Subject: Inspection rover with an arm, two a year

Hello,

We inspect ageing and damaged process plants. We need a small four-wheeled rover with a jointed arm, so that a camera and a thickness probe go in before our people do. We would take two a year and can spend about €30,000 on each.

It has to pass doorways 750 mm wide and turn on the spot in a corridor 1 m wide. It should straddle rubble 80 mm high, climb and hold on 20° ramps, and keep up 0.4 m/s. Two people lift it over pipes, so 35 kg is the limit. The floors are mostly dry, but very dusty. A drop off a kerb must not damage it.

The arm carries our USB camera (14 mm in diameter, 24 mm long) and our side-looking ultrasonic probe (32 mm in diameter, 64 mm long), plus 0.5 kg for whatever instrument is on trial. The camera must reach from floor level to 1.5 m up, and 0.7 m beyond the front wheels. We also want to swing the arm at least 135° to either side without moving the rover.

Power is on board, 24 V nominal, for an hour of driving per charge, and we want to change the battery on site. Our tether is a 5 mm Ethernet cable with an RJ45 plug, for data only. If the link or the power fails, or somebody presses the stop button, rover and arm must stay where they are, even on a ramp, until we restart them deliberately.

We understand that you have your own machining, sheet metal, welding, woodworking and printing shops, and regular suppliers for castings, mouldings, gears, composites, coatings and electronics.

Could you send us a proposal?

Kind regards

The designer's answer:

**What the site asks of the machine**

I size for 28 kg plus the 0.5 kg payload. A 20° ramp then asks 28.5 × 9.81 × sin 20° × 0.15 / 4 = 3.6 N m of each wheel of 150 mm radius. For the kerb I take 10 g, which is 700 N on a wheel.

The arm's own weight and the payload, level and straight, make 11.6 N m about the shoulder. That shifts the centre of gravity by 11.6 / (28.5 × 9.81) = 41 mm toward the front axle, which stands 174 mm from the middle. Weight high up or far out is therefore the thing to avoid.

**Steering without steering gear**

Steered wheels would scrub less. But a 300 × 120 mm wheel sweeps a circle of 323 mm, and two side by side leave 104 mm for the body in a 750 mm doorway. Turning on the spot would also take four more drives. I steer by skidding, with a wheelbase of 348 mm under a track of 476 mm. At a friction of 0.8, turning on the spot asks about 6 N m a wheel, against a peak of 15.

The 300 mm wheels put the box floor at 101 mm. The same box on 250 mm wheels would leave 72 mm below its lowest screws, and fail on the rubble.

**Wheels that need no mould**

Sixteen tread rings a year don't pay for a tyre mould. Each wheel has two foam rings, routed from slab, with their blocks staggered. Two M10 rods hold them between 3 mm acetal discs.

Hanging the wheel on the gearhead's 12 mm shaft is the cheap layout, but 700 N at 110 mm bends it at 450 MPa. A separate stainless axle runs instead in a 6003 and a 6804 bearing, 66.5 mm apart. The kerb puts 980 N on the 6003, whose static rating is 3,250 N. The inner hub is a bell that reaches back over the bearing housing, so the 6003 stands only 27 mm from the middle of the tread. A lip seal keeps the dust out.

The 42 mm gearmotor gives 0.11 N m × 156 × 0.72 = 12 N m. The drivers limit it to 5 continuous and 15 peak.

**A box that carries everything low**

The body is a folded tub of 2 mm 5052 sheet, welded to 3 mm side walls that carry the wheel drives. Its ends slope at 45°, to ride over rubble. The 25.6 V, 10 Ah battery stands between the axles and leaves downward on its own tray, so the deck and the arm stay in place. The computer and the arm's drivers sit on an aluminium shelf, which is also their heat sink, under the deck that carries the arm.

**Where the arm's motors sit**

The arm has yaw, shoulder and elbow. The shoulder is 570 mm up. The elbow follows 512 mm on, the tip flange 490 mm after that, and the camera's face another 164 mm.

A motor and reducer at the elbow weigh 0.62 kg. They would add 3.1 N m to the shoulder's 7.8, and it would also have to carry the forearm's own 3.8. So both arm drives sit in a cage on the turret, and two opposed 2 mm fibre ropes drive the elbow. At the elbow's peak of 8 N m the ropes differ by 8 / 0.021 = 381 N. With 250 N of preload the tighter one carries 440 N, and each bears 4 kN. The two drums are equal, so the forearm keeps its angle to the ground while the shoulder moves, and I leave out a wrist.

Ropes stretch. I estimate 98 N m per radian, or about 2° under the laden forearm. An encoder on the elbow itself lets the controller correct this.

The links are bought carbon tubes, 60 × 1 mm, bonded to aluminium ends. Aluminium tubes of that size would weigh 180 g more.

**One drive, used three times**

Yaw, shoulder and elbow share one 26 mm gearmotor, a 1:1 belt and a size 14 strain wave reducer: 0.032 × 6.6 × 100 × 0.6 = 12.7 N m.

| Axis | Worst load, laden | Continuous limit |
|---|---|---|
| Shoulder | 7.8 N m; with springs 3.5 when level, and up to 4.8 leaning back | 12 N m |
| Elbow | 3.8 N m; with springs 3.2 when level | 5 N m |
| Yaw on a 20° ramp | 11.6 × sin 20° = 4.0 N m | 5 N m |

Springs pull on the shoulder and elbow through cams. The motors could hold the arm without them, but the springs save standing current.

The shoulder hub's key bears on its keyway at about 240 MPa at 25 N m. That is too near the yield of 6061, so the turntable and both of the arm's hubs are 7075.

**Cables through a turning joint**

A slip ring would allow endless yaw, but the brief asks for 135°. Loose loops of cable and fixed stops at 152° do the job for less. The head's USB lead runs inside the tubes. The tether's RJ45 plug goes into a coupler on a lead that enters through the gap under the lid, and a clip on a rib keeps the pull off the computer. But the coupler lies in the dust, and the plug's latch bears the pull first, so a sealed coupler with a cable clamp must replace it.

**Staying put**

All seven motors have spring-applied brakes, held off by the drive rail. The stop button and the computer's watchdog both drop that rail, and it stays off until a new start. Each wheel holds 0.05 × 156 = 7.8 N m, and each arm axis 0.03 × 660 = 20 N m.

**Making two a year**

Sheet parts are laser-cut and folded; round parts are turned; the arm's root and cheeks are milled from block and plate; the head is printed in resin. Nothing needs a mould or a die, only a few jigs. Dowel holes through the cage and the cam stacks are reamed with the parts screwed together. That gives exact fits cheaply, but those parts become marked sets.

**Assembly and service**

The box is welded and coated first. Then come the wheel drives, wheels, floor electronics, lid, shelf, deck with yaw unit, cage, arm, arm motors, springs, head and instrument bracket. The battery and then the front lid go on last. To change the battery, four screws open this lid, where its lead unplugs beside the fuses, and six release the tray from below. Four more on the tray undo the battery's strap. Two screws in the forearm tension the elbow's ropes.

**Check against the brief**

- Doorway, 750 mm: met, 646 mm over the hubs.
- Turning in 1 m: met, with an 880 mm circle over the tyres. The arm must be folded.
- Rubble, 80 mm: met on paper, 97 mm under the tray's fasteners, less what the foam settles. That may be 16 mm at most, and is to be measured under the full mass.
- Ramp, 20°: met for torque and brakes. Grip isn't shown: the treads need a friction of tan 20° = 0.36, which must be tested on dust, and a grippier facing if they fall short. Tipping is estimated at 28° in the worst pose, and is to be tested. A stop on the way down can use up the 8° in hand, so when the inertial sensor reads a slope, the computer drives only with the arm folded and keeps the speed down, to a limit that braking tests must set. The sensor reads a slope only once the rover is on it, so with the arm out the same limit holds on the level too.
- Speed, 0.4 m/s: met on the level with the arm folded, 0.50 m/s at 32 rpm. Whether the limit on slopes and with the arm out allows it is for the braking tests to show.
- Mass, 35 kg: met on paper. My estimates run from 25 to 28 kg, so it must be weighed.
- Kerb drop: wheel bearings met on paper, even if one wheel takes the load of two, with 1,960 N on the 6003 against 3,250; the whole rover is to be tested.
- Camera reach: met, from the floor to 1.74 m up, and 0.85 m beyond the wheels. The probe's end sits 97 mm behind the camera's face.
- Thickness probe: it fits the head, but contact is missed on flat walls. There the tip flange and the nose touch first and keep it about 5 mm off, so it needs a coupling pad. The pad's shape depends on where the probe has its window, which the buyer must tell us, and its material on a trial.
- Swing, 135°: met, 152° to the stops.
- Payload, 0.5 kg: met by all three drives, as tabled, with its centre at the tip flange or behind it. The head covers the flange and leaves the trial instrument no seat, so a bracket of 2 mm sheet sits under the head's two right-hand screws. Its leg runs back beside the tube, out of the camera's view, and has four holes for M4 screws. The arm's loads include its 21 g.
- Battery change on site: met, with fourteen screws and one plug, but the rover must be lifted onto a stand to reach the tray. On the floor, the 97 mm under the tray's fasteners are too little for a hand and a driver. The stand, which isn't in this model, comes with each rover as separate kit, so that nobody reaches under a propped one: two plywood trestles on a baseboard, open at both ends, with a trough 150 mm long for each wheel, into which the tyre sinks 20 mm. It holds the wheels 200 mm above the baseboard. Of the 297 mm then under the tray, the battery and its strap take 80 on their way down, and 217 are left for the hands.
- An hour's driving: met on paper. Wheels at rated current, computer and brakes draw about 6.9 A, which gives 1.4 hours before the arm's share. Over one hour that leaves the arm 3.1 A on average, against 3.5 with its three motors all at their peaks.
- Holding after a stop: met on paper, 7.8 N m against 3.6 at a wheel and 20 against the whole arm's 11.6 at the shoulder. That a lost link also trips the watchdog is to be tested.
- Dust: missed as drawn, and to be tested once mended. The 8 mm gap under the lid and the large window in the lid are open, and the computer and the other units on the shelf stand outside the box. Foam, slit for the cables, must close the gap, the seam between the lids, the space between window and shelf and the open holes in lids and shelf, and the shelf units' cases and plugs must be sealed. Where the slits go, and which sealed units and plugs fit the shelf, is to be worked out; the temperature in the box and in these cases is then to be tested too. The arm's bearings have no separate seals, so they are bought in the sealed type.
- €30,000: not costed. Bought parts, material and shop hours must be added up before an order. Skid steering, foam treads, one arm drive for three axes, one driver type for seven and the lack of moulds and dies all serve it.

One more trade-off: when the upper arm leans back past upright, the shoulder springs add to gravity, and the joint carries up to an estimated 4.8 N m.

The model that follows still lacks the dust seals, the tether's sealed coupler and the probe's coupling pad. All three hold up its release, and so does the speed limit for slopes until the braking tests have set it.

design.py (build123d, millimetres) builds the pieces and their assembly, and ends with product, the parts list, where each made piece names the folder of its shop programs. Its other words: bodies: what moves as one, the first standing still; joins: how the copies of a body hold; joints: a tree, each at 0 in the pose drawn; stops: copies that meet at the end of a range; couples: gears, screws, belts and cables; rolls: how it runs on the floor; cables: drawn only; order: each copy with the way it comes from, and how far; show: about six seconds of the product at work; along: threaded on before the wire is fixed; yearly: how many are made in a year; spec: the ratings, loads, sizes and flows of such a product; drives: what moves each axis; tools: tool points with their payload; tolerances: datums, sizes and fits that matter, by piece. Part 1 of 4:

FILE: design.py
"""Four-wheeled skid-steer inspection rover with a three-axis carbon arm. The front is -x."""

from itertools import combinations
from math import asin, atan2, ceil, cos, degrees, hypot, pi, radians, sin, sqrt, tan

from build123d import *


# Fasteners (ISO 261 pitches, ISO 273 clearance holes) and general fits.
# Screws and plain nuts are set with medium thread locker; pressed rings and dowels with retaining compound.
PITCH = {3: 0.5, 4: 0.7, 5: 0.8}
CLEAR = {3: 3.4, 4: 4.5, 5: 5.5, 10: 10.5}
CLINCH = {4: (5.4, 7.9), 5: (6.4, 8.7)}  # self-clinching nuts: hole and body
SINK = 2.24  # head of ISO 10642, in diameters
LEAD_IN = 0.4
SPARE_HOLE = 2.5  # tap drill of the holes that stay empty
SLIP = 0.04  # comes off a spigot or shaft that slides into its bore
FIT = 0.016  # comes off a pilot that centres a reducer on its joint's bearings
SEAT = 0.008  # added to a shaft under a bearing's inner ring (k5)
GRIP = 0.012  # comes off an aluminium bore that holds a bearing's outer ring (N7)
GLUE = 0.2  # epoxy gap, on the diameter
NIP = 0.1  # a clamped ring stands so far proud of its seat
KEYWAY = {12: (4, 7.8, 2.5), 14: (5, 9.3, 3), 15: (5, 9.8, 3)}  # DIN 6885 by shaft: width, reach in the hub, depth in the shaft
B6003, B6804, B6803, B6801, B688, RA8008 = (17, 35, 10), (20, 32, 7), (17, 26, 5), (12, 21, 5), (8, 16, 5), (80, 96, 8)  # bore, outside, width

# Box, lid, shelf and deck
BOX_L, BOX_W, BOX_TOP, TUB_T, WALL_T = 614, 292, 246, 2, 3
BOX_FLOOR, BOX_RAMP = 101, 64  # floor height and 45 degree ramps
BOX_FLANGE = 30
FLOOR = BOX_FLOOR + TUB_T
# The battery stands low between the axles, on a tray that closes a hatch in the floor, and comes out downward with it
HATCH, TRAY_LAP, TRAY_T, TRAY_PITCH = (116, 216), 14, 2, 95
LID_SPLIT, LID_SEAM, FRONT_LID_SCREW_X = -120, 0.5, -165  # the front of the lid roofs the power board, and comes off for its fuses
LID_WINDOW_X, LID_WINDOW = 65, (322, 200)  # under the shelf, for the screws and leads of its units
RIB_W, RIB_H, RIB_L = 20, 8, 280
LID_GAP, LID_T, LID_HOLE_X, LID_HOLE_Y, LID_SPARE_Y = 8, 3, 296, 135, 82
LID_Z = BOX_TOP + LID_GAP
POST_X, POST_Y, LOW_POST, HIGH_POST, POST_AF = (-110, 235), 125, 13, 40, 6
SHELF_T, SHELF_EDGE = 2, 6
SHELF_Z = LID_Z + LID_T + LOW_POST
DECK_T, DECK_EDGE, DECK_SKIRT = 2, 9, 11
DECK_Z = SHELF_Z + SHELF_T + HIGH_POST + DECK_T
DECK_X = sum(POST_X) / 2
DECK_L, DECK_W = POST_X[1] - POST_X[0] + 2 * DECK_EDGE, 2 * (POST_Y + DECK_EDGE)
DECK_HOLE, DECK_HOLE_D = (89, -3), 30
CONVERTER_DUCT, SWITCH_DUCT, DUCT_D = (205, -20), (-47, 76), 20  # for leads through the shelf
DECK_SPARE_HOLES = [(60, -66), (119, -2)]
TIE_MOUNTS, TIE_Z, TETHER_Y = [(96, 66), (167, 93)], 13, 78
SHELF_TIE = (224, 105)  # holds the leads of shoulder and elbow away from the wheel
TETHER_D, P_CLIP_D, P_CLIP_ARM, P_CLIP_T = 5, 8, 10, 1.6  # the tether's clip under the rear rib

# Electrics: middle, size and the pitch of the two screws of each unit
BATTERY_X, BATTERY = 55, (105, 165, 72)  # 24 cells 26650, upright
STRAP_W, STRAP_T, STRAP_FOOT, STRAP_EAR = 44, 2, 22, (32, 20)
PAD, PAD_SQUEEZE = (36, 140, 3), 1  # foam between battery and strap
BOARD_X, BOARD, BOARD_PITCH, BOARD_SPACER = -174, (68, 196, 1.6), (58, 88), 80  # its spacers straddle the front motors
DRIVER, CONVERTER, IMU, COMPUTER = (76, 40, 25, 56), (100, 40, 25, 80), (30, 24, 20, 22), (110, 120, 30, 80)
WHEEL_DRIVERS = [(x, y) for y in (-118, 118) for x in (-55, 55)]
ARM_DRIVERS = [(x, 62) for x in (22, 102, 182)]  # their sockets face the right edge of the shelf, with room for the leads to turn under the deck
CONVERTER_AT, COMPUTER_AT = (165, -79), (-52, -45)
IMU_AT = (-84, 0)
STOP_XY, SWITCH_XY, JACK_Y, JACK_Z = (-84, 104), (-45, 110), 128, 205  # button and switch on the deck beside the turret, socket on the front wall
STOP_D, STOP_IN, SWITCH_D, SWITCH_NECK, SWITCH_BODY, JACK_D, PANEL_OUT = 16, 22, 12, 6, (30, 18, 26), 8, 16
# Width and height of each plug, or its diameter. None goes into a socket of another kind on its unit
PLUGS = {"Supply plug": (10.2, 5.2),  # XT30
         "Motor plug": (9.9, 7.6),  # Micro-Fit, 6 poles
         "Bus plug": (12.3, 4.1),  # JST XH, 4 poles
         "Signal plug": (17.3, 4.1),  # JST XH, 6 poles
         "Encoder plug": (14, 2.8),  # JST SH, 12 poles
         "Sensor plug": (6.3, 4.2),  # JST GH, 4 poles
         "Network plug": (11.7, 8),  # RJ45
         "USB plug": (12, 4.5), "White plug": (12, 4.5),  # USB-A
         "Power plug": (9.5,)}  # power DIN, 4 poles
PLUG_IN, PLUG_OUT, SOCKET_PITCH, INLINE_L = 6, 14, 18, 36
# Middles of the power board's connectors
BOARD_PORTS = {"battery": (-14, 90), "switch": (12, 76), "charge": (30, 75.5), "logic": (30, 61), "stop": (29, 48), "signals": (29, -16)}
BOARD_OUTPUTS = [(17, -92 + 10 * k) for k in range(7)]

# Wheels; heights run along the axle, from the rover's middle plane
WHEELBASE, WHEEL_D, TREAD_ROOT, TREAD_W, BLOCKS = 348, 300, 280, 60, 16
TREAD_CORNER = 3.2  # the router's radius at the root of the blocks
TREAD_BORE, TREAD_LIGHT_D, TREAD_HOLES, TREAD_CIRCLE = 72, 52, 6, 146  # the hub's bore and the lightening holes
DISC_D, DISC_T, DISC_IN, DISC_CIRCLES, DISC_HOLE = 258, 3, 175, (236, 145), 3
TREAD_IN = DISC_IN + DISC_T
TREAD_OUT = TREAD_IN + 2 * TREAD_W
TIE_CIRCLE, TIE_L, TIE_END = 204, 155, 314
SLEEVE_D, SLEEVE_WALL = 16, 2.5
HUB_D, HUB_T, HUB_BOSS, HUB_H, HUB_CIRCLE, HUB_PILOT = 50, 5, 30, 22, 40, 22
HUB_SLIT, HUB_SLIT_FOOT, HUB_CLAMP_X, HUB_CLAMP_Z, HUB_CLAMP_SEAT, HUB_CLAMP_BORE, HUB_HINGE = 1, 1, 9, 16, 5, 7.5, 3
WHEEL_TURNS = (0, 28.5, -5, -40)
AXLE_TIP_D, AXLE_CENTRE = 10, (3.1, 2.7)
# The key hub is a bell that reaches over the axle's housing, so the outer bearing stands 27 from the middle of the tread and 66.5 from the inner one.
BELL_D, BELL_WALL, BELL_WEB, BELL_BOSS, BELL_FLANGE_D, BELL_CIRCLE = 50, 2, 4, 26, 70, 60
AXLE_IN, AXLE_BEARINGS, AXLE_COLLAR_D, AXLE_COLLAR_L, AXLE_WAIST_D, AXLE_FLOAT = 135, (141, 206), 23, 15, 19, 0.1
AXLE_SHOULDER, AXLE_SHANK_D, HUB_KEY_L = 228, 14, 18  # the key hub sits between the shoulder and a circlip
AXLE_BORE_L, AXLE_BORE_DRILL, AXLE_RELIEF = 24, 11, (16.4, 18, 21)  # takes the gearhead's shaft; the slotted keyway runs out in a relief
BORE_CLIP, SHAFT_CLIP, CLIP_PLAY, SEAL_W = (37, 1.5), (13.4, 1), 0.1, 5  # groove and thickness, DIN 472 for 35 and DIN 471 for 14
HOUSING_IN, HOUSING_OUT, HOUSING_D, HOUSING_ROOM, HOUSING_NECK, HOUSING_NECK_L, HOUSING_NOSE = 132, 225, 60, 44, 29, 2, 42
HOUSING_FLANGE_D, HOUSING_FLANGE_T, HOUSING_CIRCLE, HOUSING_END_CIRCLE = 84, 6, 72, 52
MOTOR_FLANGE_T, GEAR_D, GEAR_PILOT, GEAR_CIRCLE, GEAR_SHAFT_D, GEAR_SHAFT = 4, 42, 28, 35, 12, 25
GEAR_L, WHEEL_MOTOR_L, WHEEL_ENCODER_L, BRAKE_L, BRAKE_D = 70, 27, 8, 20, 37  # three-stage gearhead, flat motor, encoder and brake; the tails of a pair stand 6 apart
WHEEL_UNIT_L = GEAR_L + WHEEL_MOTOR_L + WHEEL_ENCODER_L + BRAKE_L

# Units of the three arm drives
MOTOR_D, MOTOR_L, MOTOR_GEAR_L, MOTOR_PILOT, MOTOR_CIRCLE, MOTOR_SHAFT_D, MOTOR_SHAFT = 26, 78, 12, 13, 20, 6, 24
MOTOR_ENCODER_L, MOTOR_BRAKE_L = 4, 14  # the cap on the tail is the holding brake
REDUCER_W, REDUCER_D, REDUCER_L, REDUCER_SEAM = 51, 68, 28, 4
REDUCER_PILOT, REDUCER_NOSE, REDUCER_BACK, REDUCER_CIRCLE, REDUCER_THREAD = 48, 10, 20, 58, 12
REDUCER_COLLAR, REDUCER_FACE, REDUCER_SHAFT, REDUCER_INPUT = 22, 11, 14, 26
OUTPUT_D, INPUT_D, REDUCER_RATIO = 15, 8, 100
PULLEY_D, PULLEY_L, PULLEY_TEETH, PULLEY_TIP, PULLEY_SCREW_Z = 16, 18, 15, 13.56, 5  # 3GT
BELT_W, BELT_T, BELT_PITCH, BELT_Z = 6, 1.25, 3, 13  # 3GT: bears 120 N, and carries 50 N at the shoulder's peak torque
YAW_TAKE_UP, ARM_TAKE_UP = 3, 1.6  # bracket and motor plates slide so far to tension their belts

# Yaw unit
YAW_X, YAW, BRACKET_TURN, YAW_BELT = -13, -25, -19, 102
FLANGE_D, FLANGE_T, FLANGE_CIRCLE = 150, 5, 126
FLANGE_BORE = 30
FLANGE_TOP = DECK_Z + FLANGE_T
YAW_D, WINDOW_W, WINDOW_H, WINDOW_R = 82, 42, 15, 2.5
YAW_BORE, YAW_CIRCLE, YAW_BEARING_Z, CAP_D, CAP_T, CAP_SPIGOT, YAW_COLLAR = 64, 72, 369, 86, 3, 4, 3
YAW_FLUTE_D, YAW_FLUTE_CIRCLE = 14, 56  # four flutes in the bore take the reducer's corners
YAW_TOP = YAW_BEARING_Z + RA8008[2]
TABLE_D, TABLE_TOP, CLAMP_T = 110, 387, 4
TABLE_ROOM, TABLE_CIRCLE, TABLE_HUB = 91, 102, 32
BRACKET_T, BRACKET_W, BRACKET_POST, BRACKET_POST_AT, BRACKET_SPARE_HOLES = 4, 48, 20, (70, 0), [(54, -11), (54, 11)]
BRACKET_IN, BRACKET_PLAY = 27, 0.3  # its tail lies in a slot over the belt's window
BRACKET_Z = FLANGE_TOP + BRACKET_POST
YAW_RANGE, YAW_STOP_TURN = 152, -36  # each way from straight ahead, to where the head of one of the clamp ring's screws meets the stop block
YAW_BLOCK_TOP, YAW_BLOCK_H, YAW_BLOCK_R, YAW_BLOCK_SCREW = 364.4, 14, 55, 17.5
HOME_TURN, HOME_D, HOME_L, HOME_GAP, MAGNET = 135, 4, 18, 1.5, (4, 4)  # the yaw's home switch looks up at its magnet, and gets 60 mT

# Cage; plate sizes are measured from the shoulder axis
SHOULDER_Z, CAGE_L, CAGE_W, CAGE_T, CAGE_FLOOR_T = 570, 90, 120, 4, 8
CAGE_FOOT, CAGE_KNEE, CAGE_TOP, CAGE_TOP_W = TABLE_TOP - SHOULDER_Z, -68, -26, 44
CAGE_WINDOWS, CAGE_WINDOW_D, MOTOR_WINDOW_D, MOTOR_WINDOW_HOLES = (-153, -100), 46, 28, 24
CAGE_FLOOR_SCREWS, CAGE_DOWELS, CAGE_DOWEL_D, CAGE_DOWEL_L = (-39, 0, 39), (-20, 20), 2.5, 10
TAB_W, TAB_T = 8, 2
CHANNEL_H, CHANNEL_D, CHANNEL_WEB, CHANNEL_LIP, CHANNEL_HOLE, CHANNEL_PITCH, CHANNEL_SCREW = 35, 14, 6, 2, 25, 37, 8
CHANNELS = [(x, z) for x in (-CAGE_L / 2, CAGE_L / 2 - CHANNEL_D) for z in (CAGE_FOOT + CAGE_FLOOR_T + CHANNEL_H / 2, CAGE_KNEE - CHANNEL_H / 2)]
ARM_BELT, ARM_BELT_LEAN = 63, 16.5
MOUNT_T, MOUNT_W, MOUNT_CROWN, MOUNT_FOOT, MOUNT_SCREWS, MOUNT_HOLE = 5, 54, (21, 33), -44, [(-13, -31), (13, -31)], (0, 28.5)
MOUNT_DOWELS, MOUNT_DOWEL_D, MOUNT_DOWEL_L = [(-20, -39.5), (20, -39.5)], 3, 8  # carry the reducer's torque
PLATE_W, PLATE_CROWN, CROWN_HOLE = 50, 7, (0, 24)
PLATE_T, PLATE_POST_D, PLATE_POSTS = 4, 6, [(0, -30), (0, -49), (0, -73)]
PLATE_POST_L = REDUCER_L - CAGE_T
PLATE_FOOT = [(-PLATE_W / 2, -12, 40), (-36, -80, 6), (7, -80, 9), (PLATE_W / 2, -22, 30)]

SHOULDER_CAM = {-60: 25, -20: 29, 5: 35, 26: 41, 46: 46, 67: 53, 83: 60, 93: 63, 102: 60, 110: 53, 126: 39, 160: 27, 200: 25, 250: 25}
ELBOW_CAM = {-145: 28, -115: 36, -98: 42, -75: 45, -45: 45, -10: 47, 8: 44, 25: 38, 47: 31, 85: 26, 130: 25, 180: 25}
SHOULDER_CAM_SCREWS, ELBOW_CAM_SCREWS = [(-5, 47), (6, 42), (22, 18)], [(34, -3), (27, -23), (9, -33)]
SHOULDER_CAM_SPARE_HOLE = (14, 32)
ROPE_POST, ROPE_WAY, ROPE_MOUTH = 6, 3.2, 2  # the balance rope's eye lies round a post under the cover
SHOULDER_POST, ELBOW_POST = SHOULDER_CAM_SCREWS[0], (25, 10)  # the elbow's keeps its rope 19 off the motor's axis
CAM_Y, CAM_FLANGE, CAM_CORE, CAM_COVER, CAM_GROOVE = 37, 3, 2, 1, 2.5
CAM_T = CAM_FLANGE + CAM_CORE + CAM_COVER
CAM_BORE, CAM_CIRCLE, CAM_HUB_D, CAM_SET_TURN, CAM_SET_L = 25, 36, 46, 150, 8
CAM_PILOT, CAM_DOWEL_D, CAM_DOWEL_TURN = 2, 3, 30  # each hub's pilot goes so far past its cam into the arm, and a dowel clocks the stack
STOP_NOSE_R, BUMPER_D, BUMPER_L, BUMPER_SUNK = 40, 12, 11, 3  # the shoulder's stops, between cam and reducer

# Balance springs, two to a cam
SPRING_D, SPRING_LOOP, HOOK_TIP, SPRING_PITCH, EYE_Z, EYE_R, EYE_STUD = 14, 4, 20, 16, 7, 3, 5
# The shoulder's pair works between 73 and 128 long, and gives 4.3 N m to the level arm, which asks 5.3 bare and 7.8 laden.
SHOULDER_SPRING = (1.7, 72, 78, 32)  # wire, free length, fitted length, coils: 1.43 N/mm, wound with 13 N of initial tension
# The elbow's rope is reeved twice, which halves the stroke. Its pair is 45 long at the least and 127 where the head would meet the rover,
# and gives 0.6 N m to the level forearm, which asks 1.4 bare and 3.8 laden.
ELBOW_SPRING = (1.1, 44, 77, 24)  # 0.29 N/mm, wound with 3 N of initial tension
SHOULDER_ANCHOR, SHOULDER_SPRING_LEAN, ELBOW_ANCHOR, ELBOW_SPRING_LEAN = (-3, -41), 12, (-14, 39), 17
BALANCE_ROPE_D = 1.5
LINK_WIRE, LINK_HALF, LINK_H, DEAD_END = 2.5, 17, 14, (21, -32)  # the link on each pair, and the fixed end of the elbow's rope

# Arm
SHOULDER_LEAN, FOLD, UPPER_L, ELBOW_OFFSET = 23.5, 97.5, 512, 32.5
LEAN_RANGE, FOLD_RANGE = (-92, 32), (0, 158)  # from stop to stop; the controller keeps a degree or two inside
TUBE_D, TUBE_WALL, UPPER_TUBE, FORE_TUBE = 60, 1, 410, 425
TUBE_BORE = TUBE_D - 2 * TUBE_WALL
ROOT_W, ROOT_UNDER, ROOT_TOP, EAR_R, EAR_T = 64, 13, 32, 23, 7
ROOT_BORE, ROOT_SEAT, INSERT_L = 52, 11, 60
EAR_IN = ROOT_W / 2 - EAR_T
DRUM_D, DRUM_RIM, DRUM_LIP = 40, 43, 1.5
SHOULDER_DRUM_W, SHOULDER_DRUM_HUB, ELBOW_DRUM_W, ELBOW_DRUM_HUB, ELBOW_DRUM_NECK = 34, 24, 31, 32, 20
DRUM_PIN_D, DRUM_PIN_L, DRUM_PIN_Y, DRUM_CIRCLE = 3, 24, 21, 24
DRUM_SHAFT_BORE, DRUM_SHAFT_STEP, DRUM_SHAFT_NECK, DRUM_FLANGE_T = 10, 19.5, 24, 4
# Two opposed ropes drive the elbow: the lift rope on the left, the return rope on the right. They are of pre-stretched low-creep polyethylene, 4 kN,
# made up to length with a sewn eye at both ends, and wind outward from the middle of the drums. Together they give the elbow 98 N m a radian.
ROPE_D, ROPE_Y, ROPE_START, ROPE_PITCH, ROPE_TURNS = 2, 3.5, 1.5, 2.2, 1
PEG_D, PEG_L, PEG_SUNK, PEG_HEAD, PEG_THREAD, PEG_Y = 4, 4, 2, (7, 2), 4, 10  # the eyes drop over the heads of shoulder screws
SHOULDER_PEG, ELBOW_PEG, SPARE_PEGS, EYE_ARC = 180, 120, (30, 60), 80  # degrees round the drums; each spare hole shortens the return rope by 11
# The lift rope ends on a yoke in the forearm's fork, which two screws draw toward a bridge. 250 N in both ropes takes 4.5 of its 28 of travel
YOKE_LEAN, YOKE_AT, YOKE_D, YOKE_L, YOKE_WAIST, YOKE_SEAT, YOKE_SCREW_Y, YOKE_SCREW_L = 10, 24, 10, 50, (8, 12), 3.3, 20, 45
BRIDGE_AT, BRIDGE_W, BRIDGE_T, BRIDGE_OFFSET, BRIDGE_PINS, BRIDGE_PIN_D, BRIDGE_PIN_L = 50, 20, 10, -4, [(20, 54), (24, 50)], 2.5, 10
SOCKET_W, SOCKET_H, SOCKET_L, SOCKET_CORNER, SOCKET_SCREWS = 68, 66, 20, 12, (-11, 0, 11)
SOCKET_LIP = 1
# The forks are measured from the elbow: x toward the tube's centre line, the other way along the link
UPPER_CRANK, UPPER_HALF, UPPER_SOCKET, CHEEK_T, BOSS_D, BOSS_H, BOSS_LIP = 30, 21, 69, 2, 26, 4, 19
FORE_CRANK, FORE_HALF, FORE_SOCKET, FORE_IN, FORE_T, FORE_R, FORE_STEP = 55, 20, 61, 29, 3, 25, 3
FORE_NOTCH, FORE_PORT, FORE_PORT_D, FORE_SPARE_HOLES = (22, 39), (31, 26), 10, [(23, 15), (27, 9)]
UPPER_BEND, FORE_BEND = (ELBOW_OFFSET / tan(radians(crank)) for crank in (UPPER_CRANK, FORE_CRANK))
COVER_T, COVER_GAP, UPPER_COVER_D, FORE_COVER_D, FORE_COVER_START, FRONT_COVER = 1, 0.3, 12, 9, 20, (31, 54)
UPPER_COVER_START, UPPER_COVER_WING = 29, 7.5  # cut back so that the web stays 3 off the fore cover when the arm is straight
LUG_T, LUG_LEGS, LUG_HOLES, LUG_END = 3, (12.5, 12.5), (8.5, 7), 3.5
BACK_LUG, FRONT_LUG, FORE_LUG, UPPER_SPARE_HOLES = (56, 65), (35, 49), (20, 31, 42, 53), (28, 42, 56)
ELBOW_SPIGOT, ELBOW_HEAD_D, ELBOW_HEAD_T, ELBOW_SOCKET, ELBOW_SOCKET_DRILL = 14.8, 15, 2, (8, 4), 8.2
SHEAVE_D, SHEAVE_ROOT, SHEAVE_GROOVE, SHEAVE_LIP, IDLER_COLLAR = 26, 21, 2.4, 0.8, 10.5
STOP_PIN_D, STOP_PIN_L, STOP_PIN_R, STOP_SLOT_W = 4, 10, 19.5, 4.4  # the elbow's stops: a pin in a slot of the right cheeks
# On the right cheek an absolute encoder reads a magnet in the elbow shaft's screw, so the controller sees the forearm itself, past the ropes
ENCODER_D, ENCODER_L, ENCODER_EARS, ENCODER_EAR_D, ENCODER_MOUNT_T, ENCODER_SEAT, ENCODER_WINDOW = 16, 6, (-16, 26), 8, 8, 2, 13
MAGNET_HEAD, ENCODER_LEAD_D, ENCODER_LEAD_AT, ENCODER_LEAD_HOLE = (8, 4), 2.5, 48, 5
TIP = FORE_SOCKET + SOCKET_LIP + FORE_TUBE
TIP_W, TIP_T, TIP_PITCH = 64, 3, 52
TIP_SPIGOT, TIP_BORE = 15, 54
# Bracket for the instrument on trial: its foot lies on the head's flange, and its leg runs back beside the tube, with room for nuts behind it
INSTRUMENT_T, INSTRUMENT_FOOT, INSTRUMENT_LEG, INSTRUMENT_L, INSTRUMENT_HOLES = 2, 20, 34.5, 48, [(-18, -18), (18, -18), (-18, -38), (18, -38)]
# Head: distance from the tip flange, half width, underside, top
HEAD = [(1, 17, 15, 31), (25, 16, 20, 39), (50, 15, 22, 44), (75, 16, 23, 46), (100, 18, 13, 44), (122, 21, -9, 41), (142, 21, -14, 37), (158, 15, -4, 30), (164, 9, 4, 23)]
HEAD_NUB = (68, 4, 48)  # from the tip flange, diameter, top
HEAD_WALL, CAMERA_D, CAMERA_L, CAMERA_X = 2, 14, 24, 13.5
PROBE_D, PROBE_L, PROBE_X, PROBE_NECK, PROBE_LEAD, PROBE_LEAD_HOLE = 32, 64, -4, 20, (13, -19), 8
USB_HUB, USB_HUB_Y = (26, 9, 24), 16.5  # on the back of the head, inside the tube

X, Y, Z = Vector(1, 0, 0), Vector(0, 1, 0), Vector(0, 0, 1)
ON, BELOW = (Align.CENTER, Align.CENTER, Align.MIN), (Align.CENTER, Align.CENTER, Align.MAX)
FLIP, UPRIGHT = Rot(180, 0, 0), Rot(90, 0, 0)


# ---------------------------------------------------------------- patterns and features
def polar(radius, angle):
    return radius * cos(radians(angle)), radius * sin(radians(angle))


def circle_of(diameter, count, start=0):
    return [polar(diameter / 2, start + 360 * k / count) for k in range(count)]


def corners(x, y):
    return [(i * x, j * y) for j in (-1, 1) for i in (-1, 1)]


def facing(point, way):
    """A place whose z points out of a face."""
    return Plane(origin=point, z_dir=way).location


def top(points, z):
    return [Pos(x, y, z) for x, y in points]


def under(points, z):
    return [Pos(x, y, z) * FLIP for x, y in points]


def lifted(places, height):
    return [place * Pos(0, 0, height) for place in places]


def outline(*points):
    """A flat face through corners (x, y), or (x, y, radius) where they are rounded."""
    spots, edges, runs = [Vector(*p[:2]) for p in points], [], []
    for k, p in enumerate(points):
        here = spots[k]
        back, on = (spots[k - 1] - here).normalized(), (spots[(k + 1) % len(spots)] - here).normalized()
        half, r = radians(back.get_angle(on)) / 2, p[2] if len(p) > 2 else 0
        runs.append((here + back * r / tan(half), here + on * r / tan(half)))
        if r:
            edges.append(Edge.make_three_point_arc(runs[k][0], here + (back + on).normalized() * (r / sin(half) - r), runs[k][1]))
    edges += [Edge.make_line(runs[k - 1][1], runs[k][0]) for k in range(len(runs))]
    return Face(Wire(edges))


def folded(points, t):
    """The section of a sheet that lies to the left of a line, bent at a radius of one thickness."""
    spots = [Vector(*p) for p in points]
    left = [Z.cross(b - a).normalized() for a, b in zip(spots, spots[1:])]
    near, far = [], []
    for k, spot in enumerate(spots):
        a, b = left[max(k - 1, 0)], left[min(k, len(left) - 1)]
        turn, other = a.cross(b).Z, spot + (a + b) * t / (1 + a.dot(b))
        radii = (0, 0) if abs(turn) < 1e-9 else (2 * t, t) if turn > 0 else (t, 2 * t)
        near.append((spot.X, spot.Y, radii[0]))
        far.append((other.X, other.Y, radii[1]))
    return outline(*near, *far[::-1])


def plate(face, thickness, plane=Plane.XY, both=False, mode=Mode.ADD):
    extrude(plane * face, amount=thickness, dir=plane.z_dir, both=both, mode=mode)


def turned(*points, edge=LEAD_IN, mode=Mode.ADD):
    """Revolves a section (diameter, z), given counter-clockwise, with a lead-in on its outer corners."""
    spots, section = [Vector(d / 2, z) for d, z in points], []
    for k, here in enumerate(spots):
        back, on = spots[k - 1] - here, spots[(k + 1) % len(spots)] - here
        if edge and here.X and on.cross(back).Z > 0 and abs(on.dot(back)) < 1e-6 and min(back.length, on.length) > 2.2 * edge:
            section += [here + back.normalized() * edge, here + on.normalized() * edge]
        else:
            section.append(here)
    revolve(Plane.XZ * outline(*[(p.X, p.Y) for p in section]), Axis.Z, mode=mode)


def drill(places, d, depth):
    with Locations(*lifted(places, 0.01)):
        Cylinder(d / 2, depth + 0.02, align=BELOW, mode=Mode.SUBTRACT)


def tap(places, d, depth):
    """Blind threads, with the tap drill three pitches deeper."""
    drill(places, d - PITCH[d], depth + 3 * PITCH[d])
    drill(places, d, depth)


def countersink(places, d, depth):
    drill(places, CLEAR[d], depth)
    with Locations(*places):
        Cone(d / 2, SINK * d / 2, (SINK - 1) * d / 2, align=BELOW, mode=Mode.SUBTRACT)


def slots(points, d, travel, turn, depth):
    with BuildSketch() as shape, Locations(*points):
        SlotCenterToCenter(travel, d, rotation=turn)
    extrude(shape.sketch, amount=depth, mode=Mode.SUBTRACT)


def keyway(shaft, start, end):
    width, reach, _ = KEYWAY[shaft]
    with Locations((reach / 2, 0, start)):
        Box(reach, width, end - start, align=ON, mode=Mode.SUBTRACT)


def threads(places, d, depth, male=False, pitch=None):
    """The threads of a bought unit."""
    return [{"male": male, "d": d, "pitch": pitch or PITCH[d], "from": list(p.position), "to": list((p * Pos(0, 0, -depth)).position)} for p in places]


# ---------------------------------------------------------------- box, lid and deck
POSTS = [(x, y) for y in (-POST_Y, POST_Y) for x in POST_X]
LID_SCREWS = [(LID_HOLE_X, y) for y in (-LID_HOLE_Y, LID_HOLE_Y)]
FRONT_LID_SCREWS = [(x, y) for x in (-LID_HOLE_X, FRONT_LID_SCREW_X) for y in (-LID_HOLE_Y, LID_HOLE_Y)]
TRAY = Pos(BATTERY_X, 0, BOX_FLOOR) * Rot(0, 0, 90)  # on its upper face
TRAY_SCREWS = [(side * (HATCH[0] + TRAY_LAP) / 2, k * TRAY_PITCH) for side in (-1, 1) for k in (-1, 0, 1)]
STRAP_SCREWS = corners(STRAP_W / 2 - 12, BATTERY[1] / 2 + STRAP_FOOT - 8)
BOARD_SCREWS = [(i * BOARD_PITCH[0] / 2, j * BOARD_PITCH[1]) for i in (-1, 1) for j in (-1, 0, 1)]
P_CLIP_AT = Pos(POST_X[1], TETHER_Y - P_CLIP_ARM, BOX_TOP - WALL_T - RIB_H) * FLIP
HOUSING_SCREWS, WALL_AXLES = circle_of(HOUSING_CIRCLE, 4, 45), [(-WHEELBASE / 2, WHEEL_D / 2), (WHEELBASE / 2, WHEEL_D / 2)]
WALL_NUTS = top([(x + u, y + v) for x, y in WALL_AXLES for u, v in HOUSING_SCREWS], WALL_T)
FLANGE_NUTS = [facing((s * x, BOX_TOP - WALL_T, BOX_W / 2 - LID_HOLE_Y), -Y) for x in (LID_HOLE_X, FRONT_LID_SCREW_X) for s in (-1, 1)]
FLANGE_STUDS, FLANGE_BOLTS = circle_of(FLANGE_CIRCLE, 4, -22.5), circle_of(FLANGE_CIRCLE, 4, 22.5)
YAW_BASE = Pos(YAW_X, 0, 0) * Rot(0, 0, BRACKET_TURN)
FLOOR_UNITS = [(Pos(x, y, FLOOR) * Rot(0, 0, 180 * (y > 0)), DRIVER) for x, y in WHEEL_DRIVERS] + [(Pos(*IMU_AT, FLOOR), IMU)]
SHELF_UNITS = [(Pos(*p, SHELF_Z + SHELF_T), unit) for p, unit in [*[(p, DRIVER) for p in ARM_DRIVERS], (COMPUTER_AT, COMPUTER), (CONVERTER_AT, CONVERTER)]]
STOP_AT, SWITCH_AT, JACK_AT = Pos(*STOP_XY, DECK_Z), Pos(*SWITCH_XY, DECK_Z), facing((-BOX_L / 2, JACK_Y, JACK_Z), -X)


def socket_row(face, plugs, pitch=SOCKET_PITCH):
    return [(f"{plug} plug", face * Pos((k - (len(plugs) - 1) / 2) * pitch, 0, 0)) for k, plug in enumerate(plugs)]


DRIVER_SOCKETS = socket_row(Pos(0, DRIVER[1] / 2, 17) * Rot(-90, 0, 0), ("Supply", "Bus", "Motor", "Encoder"))
CONVERTER_SOCKETS = socket_row(Pos(0, -CONVERTER[1] / 2, 8) * UPRIGHT, ("Power", "Supply"), 70)
IMU_SOCKETS = socket_row(Pos(0, 0, IMU[2]), ("White",))
COMPUTER_SOCKETS = socket_row(Pos(-COMPUTER[0] / 2, 12, 15) * Rot(0, 0, 90) * Rot(-90, 0, 0), ("Sensor", "Bus", "Network", "Power", "Signal"))  # toward the front
USB_SOCKETS = socket_row(Pos(3, -COMPUTER[1] / 2, 9) * UPRIGHT, ("White", "USB"), 22)
HUB_SOCKETS = socket_row(Pos(0, 0, USB_HUB[2]), ("Sensor",) * 3, 8.5)  # probe, computer, camera


def unit_feet(unit):
    return under([(-unit[3] / 2, 0), (unit[3] / 2, 0)], 0)


def unit_screws(units, through):
    return [place * foot for place, unit in units for foot in lifted(unit_feet(unit), through)]


def make_tub():
    half = [(BOX_L / 2 - BOX_RAMP, BOX_FLOOR), (BOX_L / 2, BOX_FLOOR + BOX_RAMP), (BOX_L / 2, BOX_TOP)]
    with BuildPart() as tub:
        plate(folded([(-x, z) for x, z in half[::-1]] + half, TUB_T), BOX_W / 2, Plane.XZ, both=True)
        drill(unit_screws(FLOOR_UNITS, TUB_T), CLEAR[3], TUB_T)
        drill(top([(BOARD_X + x, y) for x, y in BOARD_SCREWS], FLOOR), CLEAR[3], TUB_T)
        drill([TRAY * place for place in top(TRAY_SCREWS, TUB_T)], CLINCH[4][0], TUB_T)
        with BuildSketch(Plane(TRAY)):
            RectangleRounded(*HATCH, 4)
        extrude(amount=TUB_T, mode=Mode.SUBTRACT)
        drill([JACK_AT], JACK_D + 0.3, TUB_T)
    return tub.part


def make_tray():
    """Its upper face is z = 0."""
    with BuildPart() as tray:
        with BuildSketch():
            RectangleRounded(HATCH[0] + 2 * TRAY_LAP, HATCH[1] + 2 * TRAY_LAP, 8)
        extrude(amount=-TRAY_T)
        drill(top(TRAY_SCREWS, 0), CLEAR[4], TRAY_T)
        drill(top(STRAP_SCREWS, 0), CLINCH[4][0], TRAY_T)
    return tray.part


def make_side_wall():
    """Lies flat, outside down; its holes serve both sides."""
    end, inset, bend = BOX_L / 2 - TUB_T, TUB_T * tan(radians(22.5)), BOX_TOP - 2 * WALL_T
    half = [(BOX_L / 2 - BOX_RAMP - inset, FLOOR, 2 * TUB_T), (end, BOX_FLOOR + BOX_RAMP + inset, 2 * TUB_T), (end, bend)]
    with BuildPart() as wall:
        plate(outline(*[(-x, *rest) for x, *rest in half[::-1]], *half), WALL_T)
        plate(folded([(bend - WALL_T, 0), (BOX_TOP, 0), (BOX_TOP, BOX_FLANGE)], WALL_T), end, Plane.YZ, both=True)
        drill(top(WALL_AXLES, WALL_T), HOUSING_D + 0.3, WALL_T)
        drill(WALL_NUTS, CLINCH[5][0], WALL_T)
        drill([facing((s * x, BOX_TOP, BOX_W / 2 - POST_Y), Y) for x in POST_X for s in (-1, 1)], CLEAR[4], WALL_T)
        drill(FLANGE_NUTS, CLINCH[4][0], WALL_T)
    return wall.part


def make_rib():
    with BuildPart() as rib:
        Box(RIB_W, RIB_L, RIB_H, align=BELOW)
        drill(top([(0, -POST_Y), (0, POST_Y), (0, TETHER_Y - P_CLIP_ARM)], 0), 4, RIB_H)
    return rib.part


def lid_blank(start, end, screws, spare_x):
    plate(outline((start, -BOX_W / 2, 1), (end, -BOX_W / 2, 1), (end, BOX_W / 2, 1), (start, BOX_W / 2, 1)), LID_T)
    drill(top([*screws, (spare_x, -LID_SPARE_Y), (spare_x, LID_SPARE_Y)], LID_T), CLEAR[4], LID_T)


def make_lid():
    with BuildPart() as lid:
        lid_blank(LID_SPLIT, BOX_L / 2, POSTS + LID_SCREWS, LID_HOLE_X)
        with BuildSketch(), Locations((LID_WINDOW_X, 0)):
            RectangleRounded(*LID_WINDOW, 10)
        extrude(amount=LID_T, mode=Mode.SUBTRACT)
    return lid.part


def make_front_lid():
    with BuildPart() as lid:
        lid_blank(-BOX_L / 2, LID_SPLIT - LID_SEAM, FRONT_LID_SCREWS, -LID_HOLE_X)
    return lid.part


def make_shelf():
    with BuildPart() as shelf:
        with BuildSketch(), Locations((DECK_X, 0)):
            RectangleRounded(POST_X[1] - POST_X[0] + 2 * SHELF_EDGE, 2 * (POST_Y + SHELF_EDGE), 3)
        extrude(amount=SHELF_T)
        drill(top(POSTS, SHELF_T), CLEAR[4], SHELF_T)
        drill([Pos(0, 0, -SHELF_Z) * place for place in unit_screws(SHELF_UNITS, SHELF_T)], CLEAR[3], SHELF_T)
        drill(top([CONVERTER_DUCT, SWITCH_DUCT], SHELF_T), DUCT_D, SHELF_T)
    return shelf.part


def make_deck():
    """A shallow tray, open side down, with its top at z = 0."""
    with BuildPart() as deck:
        for plane, span, width in ((Plane.XZ, DECK_L, DECK_W), (Plane.YZ, DECK_W, DECK_L)):
            section = folded([(span / 2, -DECK_SKIRT), (span / 2, 0), (-span / 2, 0), (-span / 2, -DECK_SKIRT)], DECK_T)
            plate(section, width / 2 - 2 * DECK_T - 0.5, Plane(Pos(DECK_X, 0, 0) * plane.location), both=True)
        drill(top(POSTS, 0), CLEAR[4], DECK_T)
        drill(top([DECK_HOLE], 0), DECK_HOLE_D, DECK_T)
        drill(top(DECK_SPARE_HOLES, 0), CLEAR[3], DECK_T)
        drill(top([STOP_XY], 0), STOP_D + 0.3, DECK_T)
        drill(top([SWITCH_XY], 0), SWITCH_D + 0.3, DECK_T)
        drill([YAW_BASE], FLANGE_BORE + 6, DECK_T)  # wires touch only the flange's chamfer
        drill([YAW_BASE * place for place in top([*FLANGE_STUDS, BRACKET_POST_AT], 0)], CLEAR[4], DECK_T)
        drill([YAW_BASE * place for place in top(FLANGE_BOLTS, 0)], CLINCH[4][0], DECK_T)
    return deck.part


def make_battery_strap():
    """Its ears keep the battery from sliding across the rover."""
    end, side, height = BATTERY[0] / 2 + 1, BATTERY[1] / 2 + 1, BATTERY[2] + PAD[2] - PAD_SQUEEZE
    half = [(side, height), (side, 0), (BATTERY[1] / 2 + STRAP_FOOT, 0)]
    with BuildPart() as strap:
        plate(folded([(-y, z) for y, z in half[::-1]] + half, STRAP_T), STRAP_W / 2, Plane.YZ, both=True)
        plate(folded([(-end, height - STRAP_EAR[1]), (-end, height), (end, height), (end, height - STRAP_EAR[1])], STRAP_T), STRAP_EAR[0] / 2, Plane.XZ, both=True)
        drill(top(STRAP_SCREWS, STRAP_T), CLEAR[4], STRAP_T)
    return strap.part


def make_power_board():
    with BuildPart() as board:
        Box(*BOARD, align=ON)
        drill(top(BOARD_SCREWS, BOARD[2]), 3.2, BOARD[2])
    return board.part


# ---------------------------------------------------------------- wheels and their drives
HUB_SCREWS, BELL_SCREWS, TIE_RODS = circle_of(HUB_CIRCLE, 4), circle_of(BELL_CIRCLE, 4), circle_of(TIE_CIRCLE, 2)
GEAR_SCREWS, HOUSING_END_SCREWS = circle_of(GEAR_CIRCLE, 4, 45), circle_of(HOUSING_END_CIRCLE, 4)
HUB_CLAMPS = [facing((x, HUB_CLAMP_SEAT, HUB_CLAMP_Z), Y) for x in (-HUB_CLAMP_X, HUB_CLAMP_X)]
BORE_CLIP_Z, SHAFT_CLIP_Z, HUB_KEY_Z = AXLE_BEARINGS[1] + B6003[2], AXLE_SHOULDER + HUB_H, AXLE_SHOULDER + HUB_H / 2


def make_tread():
    """One row of blocks; turned over, it gives the staggered row."""
    step = 180 / BLOCKS
    with BuildPart() as tread:
        with BuildSketch() as row:
            Circle(WHEEL_D / 2)
            with PolarLocations(0, BLOCKS):
                Polygon((0, 0), polar(WHEEL_D, 0), polar(WHEEL_D, step), align=None, mode=Mode.SUBTRACT)
            Circle(TREAD_ROOT / 2)
            fillet([v for v in row.vertices() if hypot(v.X, v.Y) < TREAD_ROOT / 2 + 1], TREAD_CORNER)
        extrude(amount=TREAD_W)
        drill(top([(0, 0)], TREAD_W), TREAD_BORE, TREAD_W)
        drill(top(circle_of(TREAD_CIRCLE, TREAD_HOLES, 30), TREAD_W), TREAD_LIGHT_D, TREAD_W)
        drill(top(TIE_RODS, TREAD_W), SLEEVE_D, TREAD_W)
    return tread.part


def disc_blank(pilot, hub_screws):
    with BuildPart() as disc:
        Cylinder(DISC_D / 2, DISC_T, align=ON)
        drill(top([(0, 0)], DISC_T), pilot + 0.2, DISC_T)
        drill(top(hub_screws, DISC_T), CLEAR[4], DISC_T)
        drill(top(TIE_RODS, DISC_T), CLEAR[10], DISC_T)
        drill(top([p for d in DISC_CIRCLES for p in circle_of(d, 8, 22.5)], DISC_T), DISC_HOLE, DISC_T)
    return disc.part


def make_wheel_disc():
    return disc_blank(HUB_PILOT, HUB_SCREWS)


def make_inner_disc():
    return disc_blank(BELL_D, BELL_SCREWS)


def make_tie_sleeve():
    return make_ring(SLEEVE_D - 2 * SLEEVE_WALL, SLEEVE_D, 2 * TREAD_W)


def make_clamp_hub():
    with BuildPart() as hub:
        turned((AXLE_TIP_D, -DISC_T), (HUB_PILOT, -DISC_T), (HUB_PILOT, 0), (HUB_D, 0), (HUB_D, HUB_T), (HUB_BOSS, HUB_T), (HUB_BOSS, HUB_H), (AXLE_TIP_D, HUB_H))
        drill(top(HUB_SCREWS, HUB_T), 4, HUB_T)
        with Locations((0, 0, HUB_T + HUB_SLIT_FOOT)):
            Box(HUB_D, HUB_SLIT, HUB_H, align=ON, mode=Mode.SUBTRACT)
        with Locations((0, -HUB_HINGE, HUB_T + HUB_SLIT_FOOT)):
            Box(HUB_D, HUB_D, HUB_SLIT, align=(Align.CENTER, Align.MAX, Align.MIN), mode=Mode.SUBTRACT)
        drill(lifted(HUB_CLAMPS, HUB_BOSS / 2), HUB_CLAMP_BORE, HUB_BOSS / 2)
        drill(HUB_CLAMPS, CLEAR[4], HUB_CLAMP_SEAT)
        drill(HUB_CLAMPS, 4, HUB_BOSS)
    return hub.part


def make_key_hub():
    """A bell: its flange carries the inner disc, and its boss sits on the axle beyond the housing."""
    inside, web, end = BELL_D - 2 * BELL_WALL, AXLE_SHOULDER - TREAD_IN, SHAFT_CLIP_Z - TREAD_IN
    with BuildPart() as hub:
        turned((inside, -DISC_T), (BELL_D, -DISC_T), (BELL_D, 0), (BELL_FLANGE_D, 0), (BELL_FLANGE_D, HUB_T), (BELL_D, HUB_T), (BELL_D, web + BELL_WEB),
               (BELL_BOSS, web + BELL_WEB), (BELL_BOSS, end), (AXLE_SHANK_D, end), (AXLE_SHANK_D, web), (inside, web))
        drill(top(BELL_SCREWS, HUB_T), 4, HUB_T)
        keyway(AXLE_SHANK_D, web, end)
    return hub.part


def key_place(shaft, middle):
    return Plane(origin=(shaft / 2 - KEYWAY[shaft][2], 0, middle), x_dir=Z, z_dir=X)


def groove(rim, clip, start):
    """Four corners of a section, round a circlip's groove."""
    d, thickness = clip
    return [(rim, start), (d, start), (d, start + thickness + CLIP_PLAY), (rim, start + thickness + CLIP_PLAY)]


def make_axle():
    """Its hollow end takes the gearhead's keyed shaft."""
    inner, outer, shank, tip = B6804[0] + SEAT, B6003[0] + SEAT, AXLE_SHANK_D - SLIP / 2, AXLE_TIP_D - SLIP / 2
    collar, step, end, floor = AXLE_BEARINGS[0] + B6804[2], TREAD_OUT - 1, TREAD_OUT + DISC_T + HUB_H, AXLE_IN + AXLE_BORE_L
    relief, near, far = AXLE_RELIEF[0], AXLE_IN + AXLE_RELIEF[1], AXLE_IN + AXLE_RELIEF[2]
    bore = [(0, floor + 0.5 + 0.3 * AXLE_BORE_DRILL), (AXLE_BORE_DRILL, floor + 0.5), (AXLE_BORE_DRILL, floor), (GEAR_SHAFT_D, floor),
            (GEAR_SHAFT_D, far), (relief, far), (relief, near), (GEAR_SHAFT_D, near), (GEAR_SHAFT_D, AXLE_IN)]
    with BuildPart() as axle:
        turned(*bore, (inner, AXLE_IN), (inner, collar), (AXLE_COLLAR_D, collar), (AXLE_COLLAR_D, collar + AXLE_COLLAR_L), (AXLE_WAIST_D, collar + AXLE_COLLAR_L),
               (AXLE_WAIST_D, AXLE_BEARINGS[1]), (outer, AXLE_BEARINGS[1]), (outer, AXLE_SHOULDER), (shank, AXLE_SHOULDER), *groove(shank, SHAFT_CLIP, SHAFT_CLIP_Z),
               (shank, step), (tip, step), (tip, end), (AXLE_CENTRE[0], end), (0, end - AXLE_CENTRE[1]))
        keyway(GEAR_SHAFT_D, AXLE_IN, (near + far) / 2)
        with BuildSketch(key_place(AXLE_SHANK_D, HUB_KEY_Z)):
            SlotOverall(HUB_KEY_L, KEYWAY[AXLE_SHANK_D][0])
        extrude(amount=AXLE_SHANK_D, mode=Mode.SUBTRACT)
    return axle.part

def make_axle_housing():
    """The outer bearing is pressed against a shoulder and held by a circlip; the inner one slides in, so neither is pressed through its balls."""
    wall, face, neck, seat, slide = BOX_W / 2, BOX_W / 2 + HOUSING_FLANGE_T, AXLE_BEARINGS[0] - AXLE_FLOAT, B6003[1] - GRIP, B6804[1] + FIT
    with BuildPart() as housing:
        turned((HOUSING_ROOM, HOUSING_IN), (HOUSING_D, HOUSING_IN), (HOUSING_D, wall), (HOUSING_FLANGE_D, wall), (HOUSING_FLANGE_D, face), (HOUSING_NOSE, face),
               (HOUSING_NOSE, HOUSING_OUT), (seat, HOUSING_OUT), *groove(seat, BORE_CLIP, BORE_CLIP_Z)[::-1], (seat, AXLE_BEARINGS[1]), (slide, AXLE_BEARINGS[1]),
               (slide, neck), (HOUSING_NECK, neck), (HOUSING_NECK, neck - HOUSING_NECK_L), (HOUSING_ROOM, neck - HOUSING_NECK_L))
        drill(top(HOUSING_SCREWS, face), CLEAR[5], HOUSING_FLANGE_T)
        tap(under(HOUSING_END_SCREWS, HOUSING_IN), 4, 10)
    return housing.part


def make_motor_flange():
    spigot = HOUSING_ROOM - SLIP
    with BuildPart() as flange:
        turned((GEAR_PILOT, 0), (HOUSING_D, 0), (HOUSING_D, MOTOR_FLANGE_T), (spigot, MOTOR_FLANGE_T), (spigot, MOTOR_FLANGE_T + 2), (GEAR_PILOT, MOTOR_FLANGE_T + 2))
        drill(top(GEAR_SCREWS + HOUSING_END_SCREWS, MOTOR_FLANGE_T + 2), CLEAR[4], MOTOR_FLANGE_T + 2)
    return flange.part


# ---------------------------------------------------------------- yaw unit
YAW_FEET = [polar(YAW_CIRCLE / 2, a) for a in (60, 120, 240, 300)]
CAP_SCREWS, REDUCER_SCREWS, MOTOR_SCREWS = circle_of(YAW_CIRCLE, 4), circle_of(REDUCER_CIRCLE, 4, 45), circle_of(MOTOR_CIRCLE, 3, 90)
CLAMP_SCREWS, TABLE_SCREWS = circle_of(TABLE_CIRCLE, 6, YAW_STOP_TURN), corners(*polar(TABLE_CIRCLE / 2, 75))
YAW_BLOCK = Rot(0, 0, YAW_STOP_TURN + 180 - BRACKET_TURN) * Pos(0, 0, YAW_BLOCK_TOP - YAW_BLOCK_H)  # on the housing
YAW_BLOCK_HALF = 180 - YAW_RANGE - degrees(asin(5.5 / TABLE_CIRCLE))
HOME_AT = polar(TABLE_CIRCLE / 2, HOME_TURN - YAW_STOP_TURN - 180)  # on the block
MAGNET_AT = under([polar(TABLE_CIRCLE / 2, HOME_TURN)], 0)
YAW_REDUCER_Z = YAW_TOP - CAP_SPIGOT
YAW_RIM, TABLE_WEB = YAW_REDUCER_Z - 2 * NIP, YAW_REDUCER_Z + REDUCER_FACE
YAW_FLUTES, YAW_FLUTE_L = circle_of(YAW_FLUTE_CIRCLE, 4, 45), REDUCER_L + 0.3
TABLE_SET_SCREW = facing((0, TABLE_HUB / 2, TABLE_WEB + REDUCER_SHAFT / 2), Y)


def block_screws(radius):
    return [Rot(0, 0, side * YAW_BLOCK_SCREW) * facing((radius, 0, YAW_BLOCK_H / 2), X) for side in (-1, 1)]


def make_yaw_flange():
    with BuildPart() as flange:
        turned((FLANGE_BORE, 0), (FLANGE_D, 0), (FLANGE_D, FLANGE_T), (FLANGE_BORE, FLANGE_T), edge=1)
        drill(top([*FLANGE_STUDS, BRACKET_POST_AT], FLANGE_T), 4, FLANGE_T)
        drill(top(FLANGE_BOLTS, FLANGE_T), CLEAR[4], FLANGE_T)
        countersink(under(YAW_FEET, 0), 4, FLANGE_T)
    return flange.part


def make_yaw_housing():
    roof, seat, collar = BRACKET_Z + BRACKET_T, RA8008[0] + SEAT, YAW_BEARING_Z - YAW_COLLAR
    with BuildPart() as housing:
        turned((YAW_BORE, FLANGE_TOP), (YAW_D, FLANGE_TOP), (YAW_D, collar), (CAP_D, collar), (CAP_D, YAW_BEARING_Z), (seat, YAW_BEARING_Z),
               (seat, YAW_RIM), (YAW_BORE, YAW_RIM))
        with BuildSketch(Plane.YZ), Locations((0, roof - WINDOW_H / 2)):
            RectangleRounded(WINDOW_W, WINDOW_H, WINDOW_R)
        extrude(amount=YAW_D, mode=Mode.SUBTRACT)
        with BuildSketch(Plane.YZ.offset(BRACKET_IN - YAW_TAKE_UP)), Locations((0, roof - BRACKET_T / 2)):
            SlotCenterToCenter(BRACKET_W, BRACKET_T + BRACKET_PLAY)
        extrude(amount=YAW_D, mode=Mode.SUBTRACT)
        drill([YAW_BLOCK * place for place in block_screws(YAW_D / 2)], 4, YAW_D / 4)
        tap(under(YAW_FEET, FLANGE_TOP), 4, 9)
        drill(top(YAW_FLUTES, YAW_RIM), YAW_FLUTE_D, YAW_FLUTE_L)
        tap(top(CAP_SCREWS, YAW_RIM), 3, 10)
    return housing.part


def make_yaw_cap():
    """Its spigot goes into the bearing's inner ring, and so centres the reducer on the bearing."""
    spigot = RA8008[0] - FIT
    with BuildPart() as cap:
        turned((REDUCER_PILOT, -CAP_SPIGOT), (spigot, -CAP_SPIGOT), (spigot, 0), (CAP_D, 0), (CAP_D, CAP_T), (REDUCER_PILOT, CAP_T))
        countersink(top(CAP_SCREWS, CAP_T), 3, CAP_T + CAP_SPIGOT)
        drill(top(REDUCER_SCREWS, CAP_T), CLEAR[5], CAP_T + CAP_SPIGOT)
    return cap.part


def make_yaw_block():
    """Its ends are the yaw's stops, and it holds the home switch."""
    end, ridge = (YAW_BLOCK_R / cos(radians(turn)) for turn in (YAW_BLOCK_HALF - YAW_BLOCK_SCREW, YAW_BLOCK_SCREW))
    with BuildPart() as block:
        with BuildSketch():
            add(outline((0, 0), (*polar(end, -YAW_BLOCK_HALF), 1), (ridge, 0), (*polar(end, YAW_BLOCK_HALF), 1)))
            Circle(YAW_D / 2, mode=Mode.SUBTRACT)
        extrude(amount=YAW_BLOCK_H)
        drill(block_screws(YAW_BLOCK_R), CLEAR[4], YAW_BLOCK_R - YAW_BORE / 2)
        drill(top([HOME_AT], YAW_BLOCK_H), HOME_D + GLUE, YAW_BLOCK_H)
    return block.part


def make_turntable():
    hub, end, seat = TABLE_HUB - SLIP, TABLE_WEB + REDUCER_SHAFT, RA8008[1] - GRIP
    with BuildPart() as table:
        turned((seat, YAW_BEARING_Z + NIP), (TABLE_D, YAW_BEARING_Z + NIP), (TABLE_D, TABLE_TOP), (hub, TABLE_TOP), (hub, end), (OUTPUT_D, end),
               (OUTPUT_D, TABLE_WEB), (TABLE_ROOM, TABLE_WEB), (TABLE_ROOM, YAW_TOP), (seat, YAW_TOP))
        keyway(OUTPUT_D, TABLE_WEB, end)
        drill([TABLE_SET_SCREW], 4, TABLE_HUB / 2)
        tap(under(CLAMP_SCREWS, YAW_BEARING_Z + NIP), 3, 7.5)
        tap(top(TABLE_SCREWS, TABLE_TOP), 4, 9.5)
    return table.part


def make_clamp_ring():
    with BuildPart() as clamp:
        turned((TABLE_ROOM, 0), (TABLE_D, 0), (TABLE_D, CLAMP_T), (TABLE_ROOM, CLAMP_T))
        drill(under(CLAMP_SCREWS[:1], 0), CLEAR[3], CLAMP_T)
        countersink(under(CLAMP_SCREWS[1:], 0), 3, CLAMP_T)
        drill(MAGNET_AT, MAGNET[0] + GLUE, CLAMP_T)
    return clamp.part


def motor_seat(at, thickness):
    drill(top([at], thickness), MOTOR_PILOT + 0.3, thickness)
    drill(top([(at[0] + x, at[1] + y) for x, y in MOTOR_SCREWS], thickness), CLEAR[3], thickness)


def make_yaw_bracket():
    wide, nose = BRACKET_W / 2, MOTOR_D / 2 + 1
    with BuildPart() as bracket:
        with BuildSketch():
            add(outline((BRACKET_IN, -wide, 1), (YAW_D / 2, -wide, 20), (YAW_BELT, -nose), (YAW_BELT, nose), (YAW_D / 2, wide, 20), (BRACKET_IN, wide, 1)))
            with Locations((YAW_BELT, 0)):
                Circle(nose)
        extrude(amount=BRACKET_T)
        motor_seat((YAW_BELT, 0), BRACKET_T)
        slots([BRACKET_POST_AT], CLEAR[4], YAW_TAKE_UP, 0, BRACKET_T)
        drill(top(BRACKET_SPARE_HOLES, BRACKET_T), SPARE_HOLE, BRACKET_T)
    return bracket.part


# ---------------------------------------------------------------- cage and shoulder
MOTOR_AT = polar(ARM_BELT, -90 - ARM_BELT_LEAN)
FLOOR_ENDS, FLOOR_DOWELS = ([facing((x, s * CAGE_W / 2, CAGE_FLOOR_T / 2), Y * s) for s in (-1, 1) for x in row] for row in (CAGE_FLOOR_SCREWS, CAGE_DOWELS))
CHANNEL_ENDS = [facing((s * CAGE_W / 2, y, CHANNEL_WEB / 2), X * s) for s in (-1, 1) for y in (-CHANNEL_SCREW, CHANNEL_SCREW)]
CAGE_SCREWS = [(x, CAGE_FOOT + CAGE_FLOOR_T / 2) for x in CAGE_FLOOR_SCREWS] + [(x + CHANNEL_WEB / 2, z + s * CHANNEL_SCREW) for x, z in CHANNELS for s in (-1, 1)]
CAGE_DOWEL_AT = [(x, CAGE_FOOT + CAGE_FLOOR_T / 2) for x in CAGE_DOWELS]
CAM_SCREWS, CAM_DOWEL = circle_of(CAM_CIRCLE, 6), polar(CAM_CIRCLE / 2, CAM_DOWEL_TURN)
HUB_DOWEL = CAM_DOWEL[0], -CAM_DOWEL[1]  # seen from the right
ANCHORS = [(x + s * SPRING_PITCH / 2, y) for x, y in (SHOULDER_ANCHOR, ELBOW_ANCHOR) for s in (-1, 1)]
CAM_HUB_T = CAGE_W / 2 - REDUCER_FACE - CAM_Y - CAM_T
CAM_HUB_SCREW = Rot(0, 0, CAM_SET_TURN) * facing((OUTPUT_D / 2 + CAM_SET_L, 0, CAM_HUB_T / 2), X)
MOTOR_WINDOWS = [MOTOR_AT, (-MOTOR_AT[0], MOTOR_AT[1])]
WINDOW_HOLES = [(x + u, y + v) for x, y in MOTOR_WINDOWS for u, v in corners(MOTOR_WINDOW_HOLES / 2, MOTOR_WINDOW_HOLES / 2)]


def make_cage_floor():
    with BuildPart() as floor:
        Box(CAGE_L, CAGE_W, CAGE_FLOOR_T, align=ON)
        drill(top([(0, 0)], CAGE_FLOOR_T), TABLE_HUB, CAGE_FLOOR_T)
        drill(top(TABLE_SCREWS, CAGE_FLOOR_T), CLEAR[4], CAGE_FLOOR_T)
        drill(top(ANCHORS, CAGE_FLOOR_T), 4, CAGE_FLOOR_T)
        tap(FLOOR_ENDS, 3, 7.5)
        drill(FLOOR_DOWELS, CAGE_DOWEL_D, CAGE_DOWEL_L)
    return floor.part


def make_cage_side():
    half = [(CAGE_L / 2, CAGE_FOOT, 1), (CAGE_L / 2, CAGE_KNEE, 3), (CAGE_TOP_W / 2, CAGE_TOP, 1)]
    with BuildPart() as side:
        plate(outline(*half, *[(-x, y, r) for x, y, r in half[::-1]]), CAGE_T)
        drill(top([(0, y) for y in CAGE_WINDOWS], CAGE_T), CAGE_WINDOW_D, CAGE_T)
        drill(top(MOTOR_WINDOWS, CAGE_T), MOTOR_WINDOW_D, CAGE_T)
        drill(top(WINDOW_HOLES, CAGE_T), SPARE_HOLE, CAGE_T)
        drill(top(CAGE_SCREWS + MOUNT_SCREWS + PLATE_POSTS, CAGE_T), CLEAR[3], CAGE_T)
        drill(top(MOUNT_DOWELS, CAGE_T), MOUNT_DOWEL_D, CAGE_T)
        drill(top(CAGE_DOWEL_AT, CAGE_T), CAGE_DOWEL_D, CAGE_T)
    return side.part


def make_screw_tab():
    with BuildPart() as tab:
        with BuildSketch():
            SlotCenterToCenter(2 * CHANNEL_SCREW, TAB_W, rotation=90)
        extrude(amount=TAB_T)
        drill(top([(0, -CHANNEL_SCREW), (0, CHANNEL_SCREW)], TAB_T), CLEAR[3], TAB_T)
    return tab.part
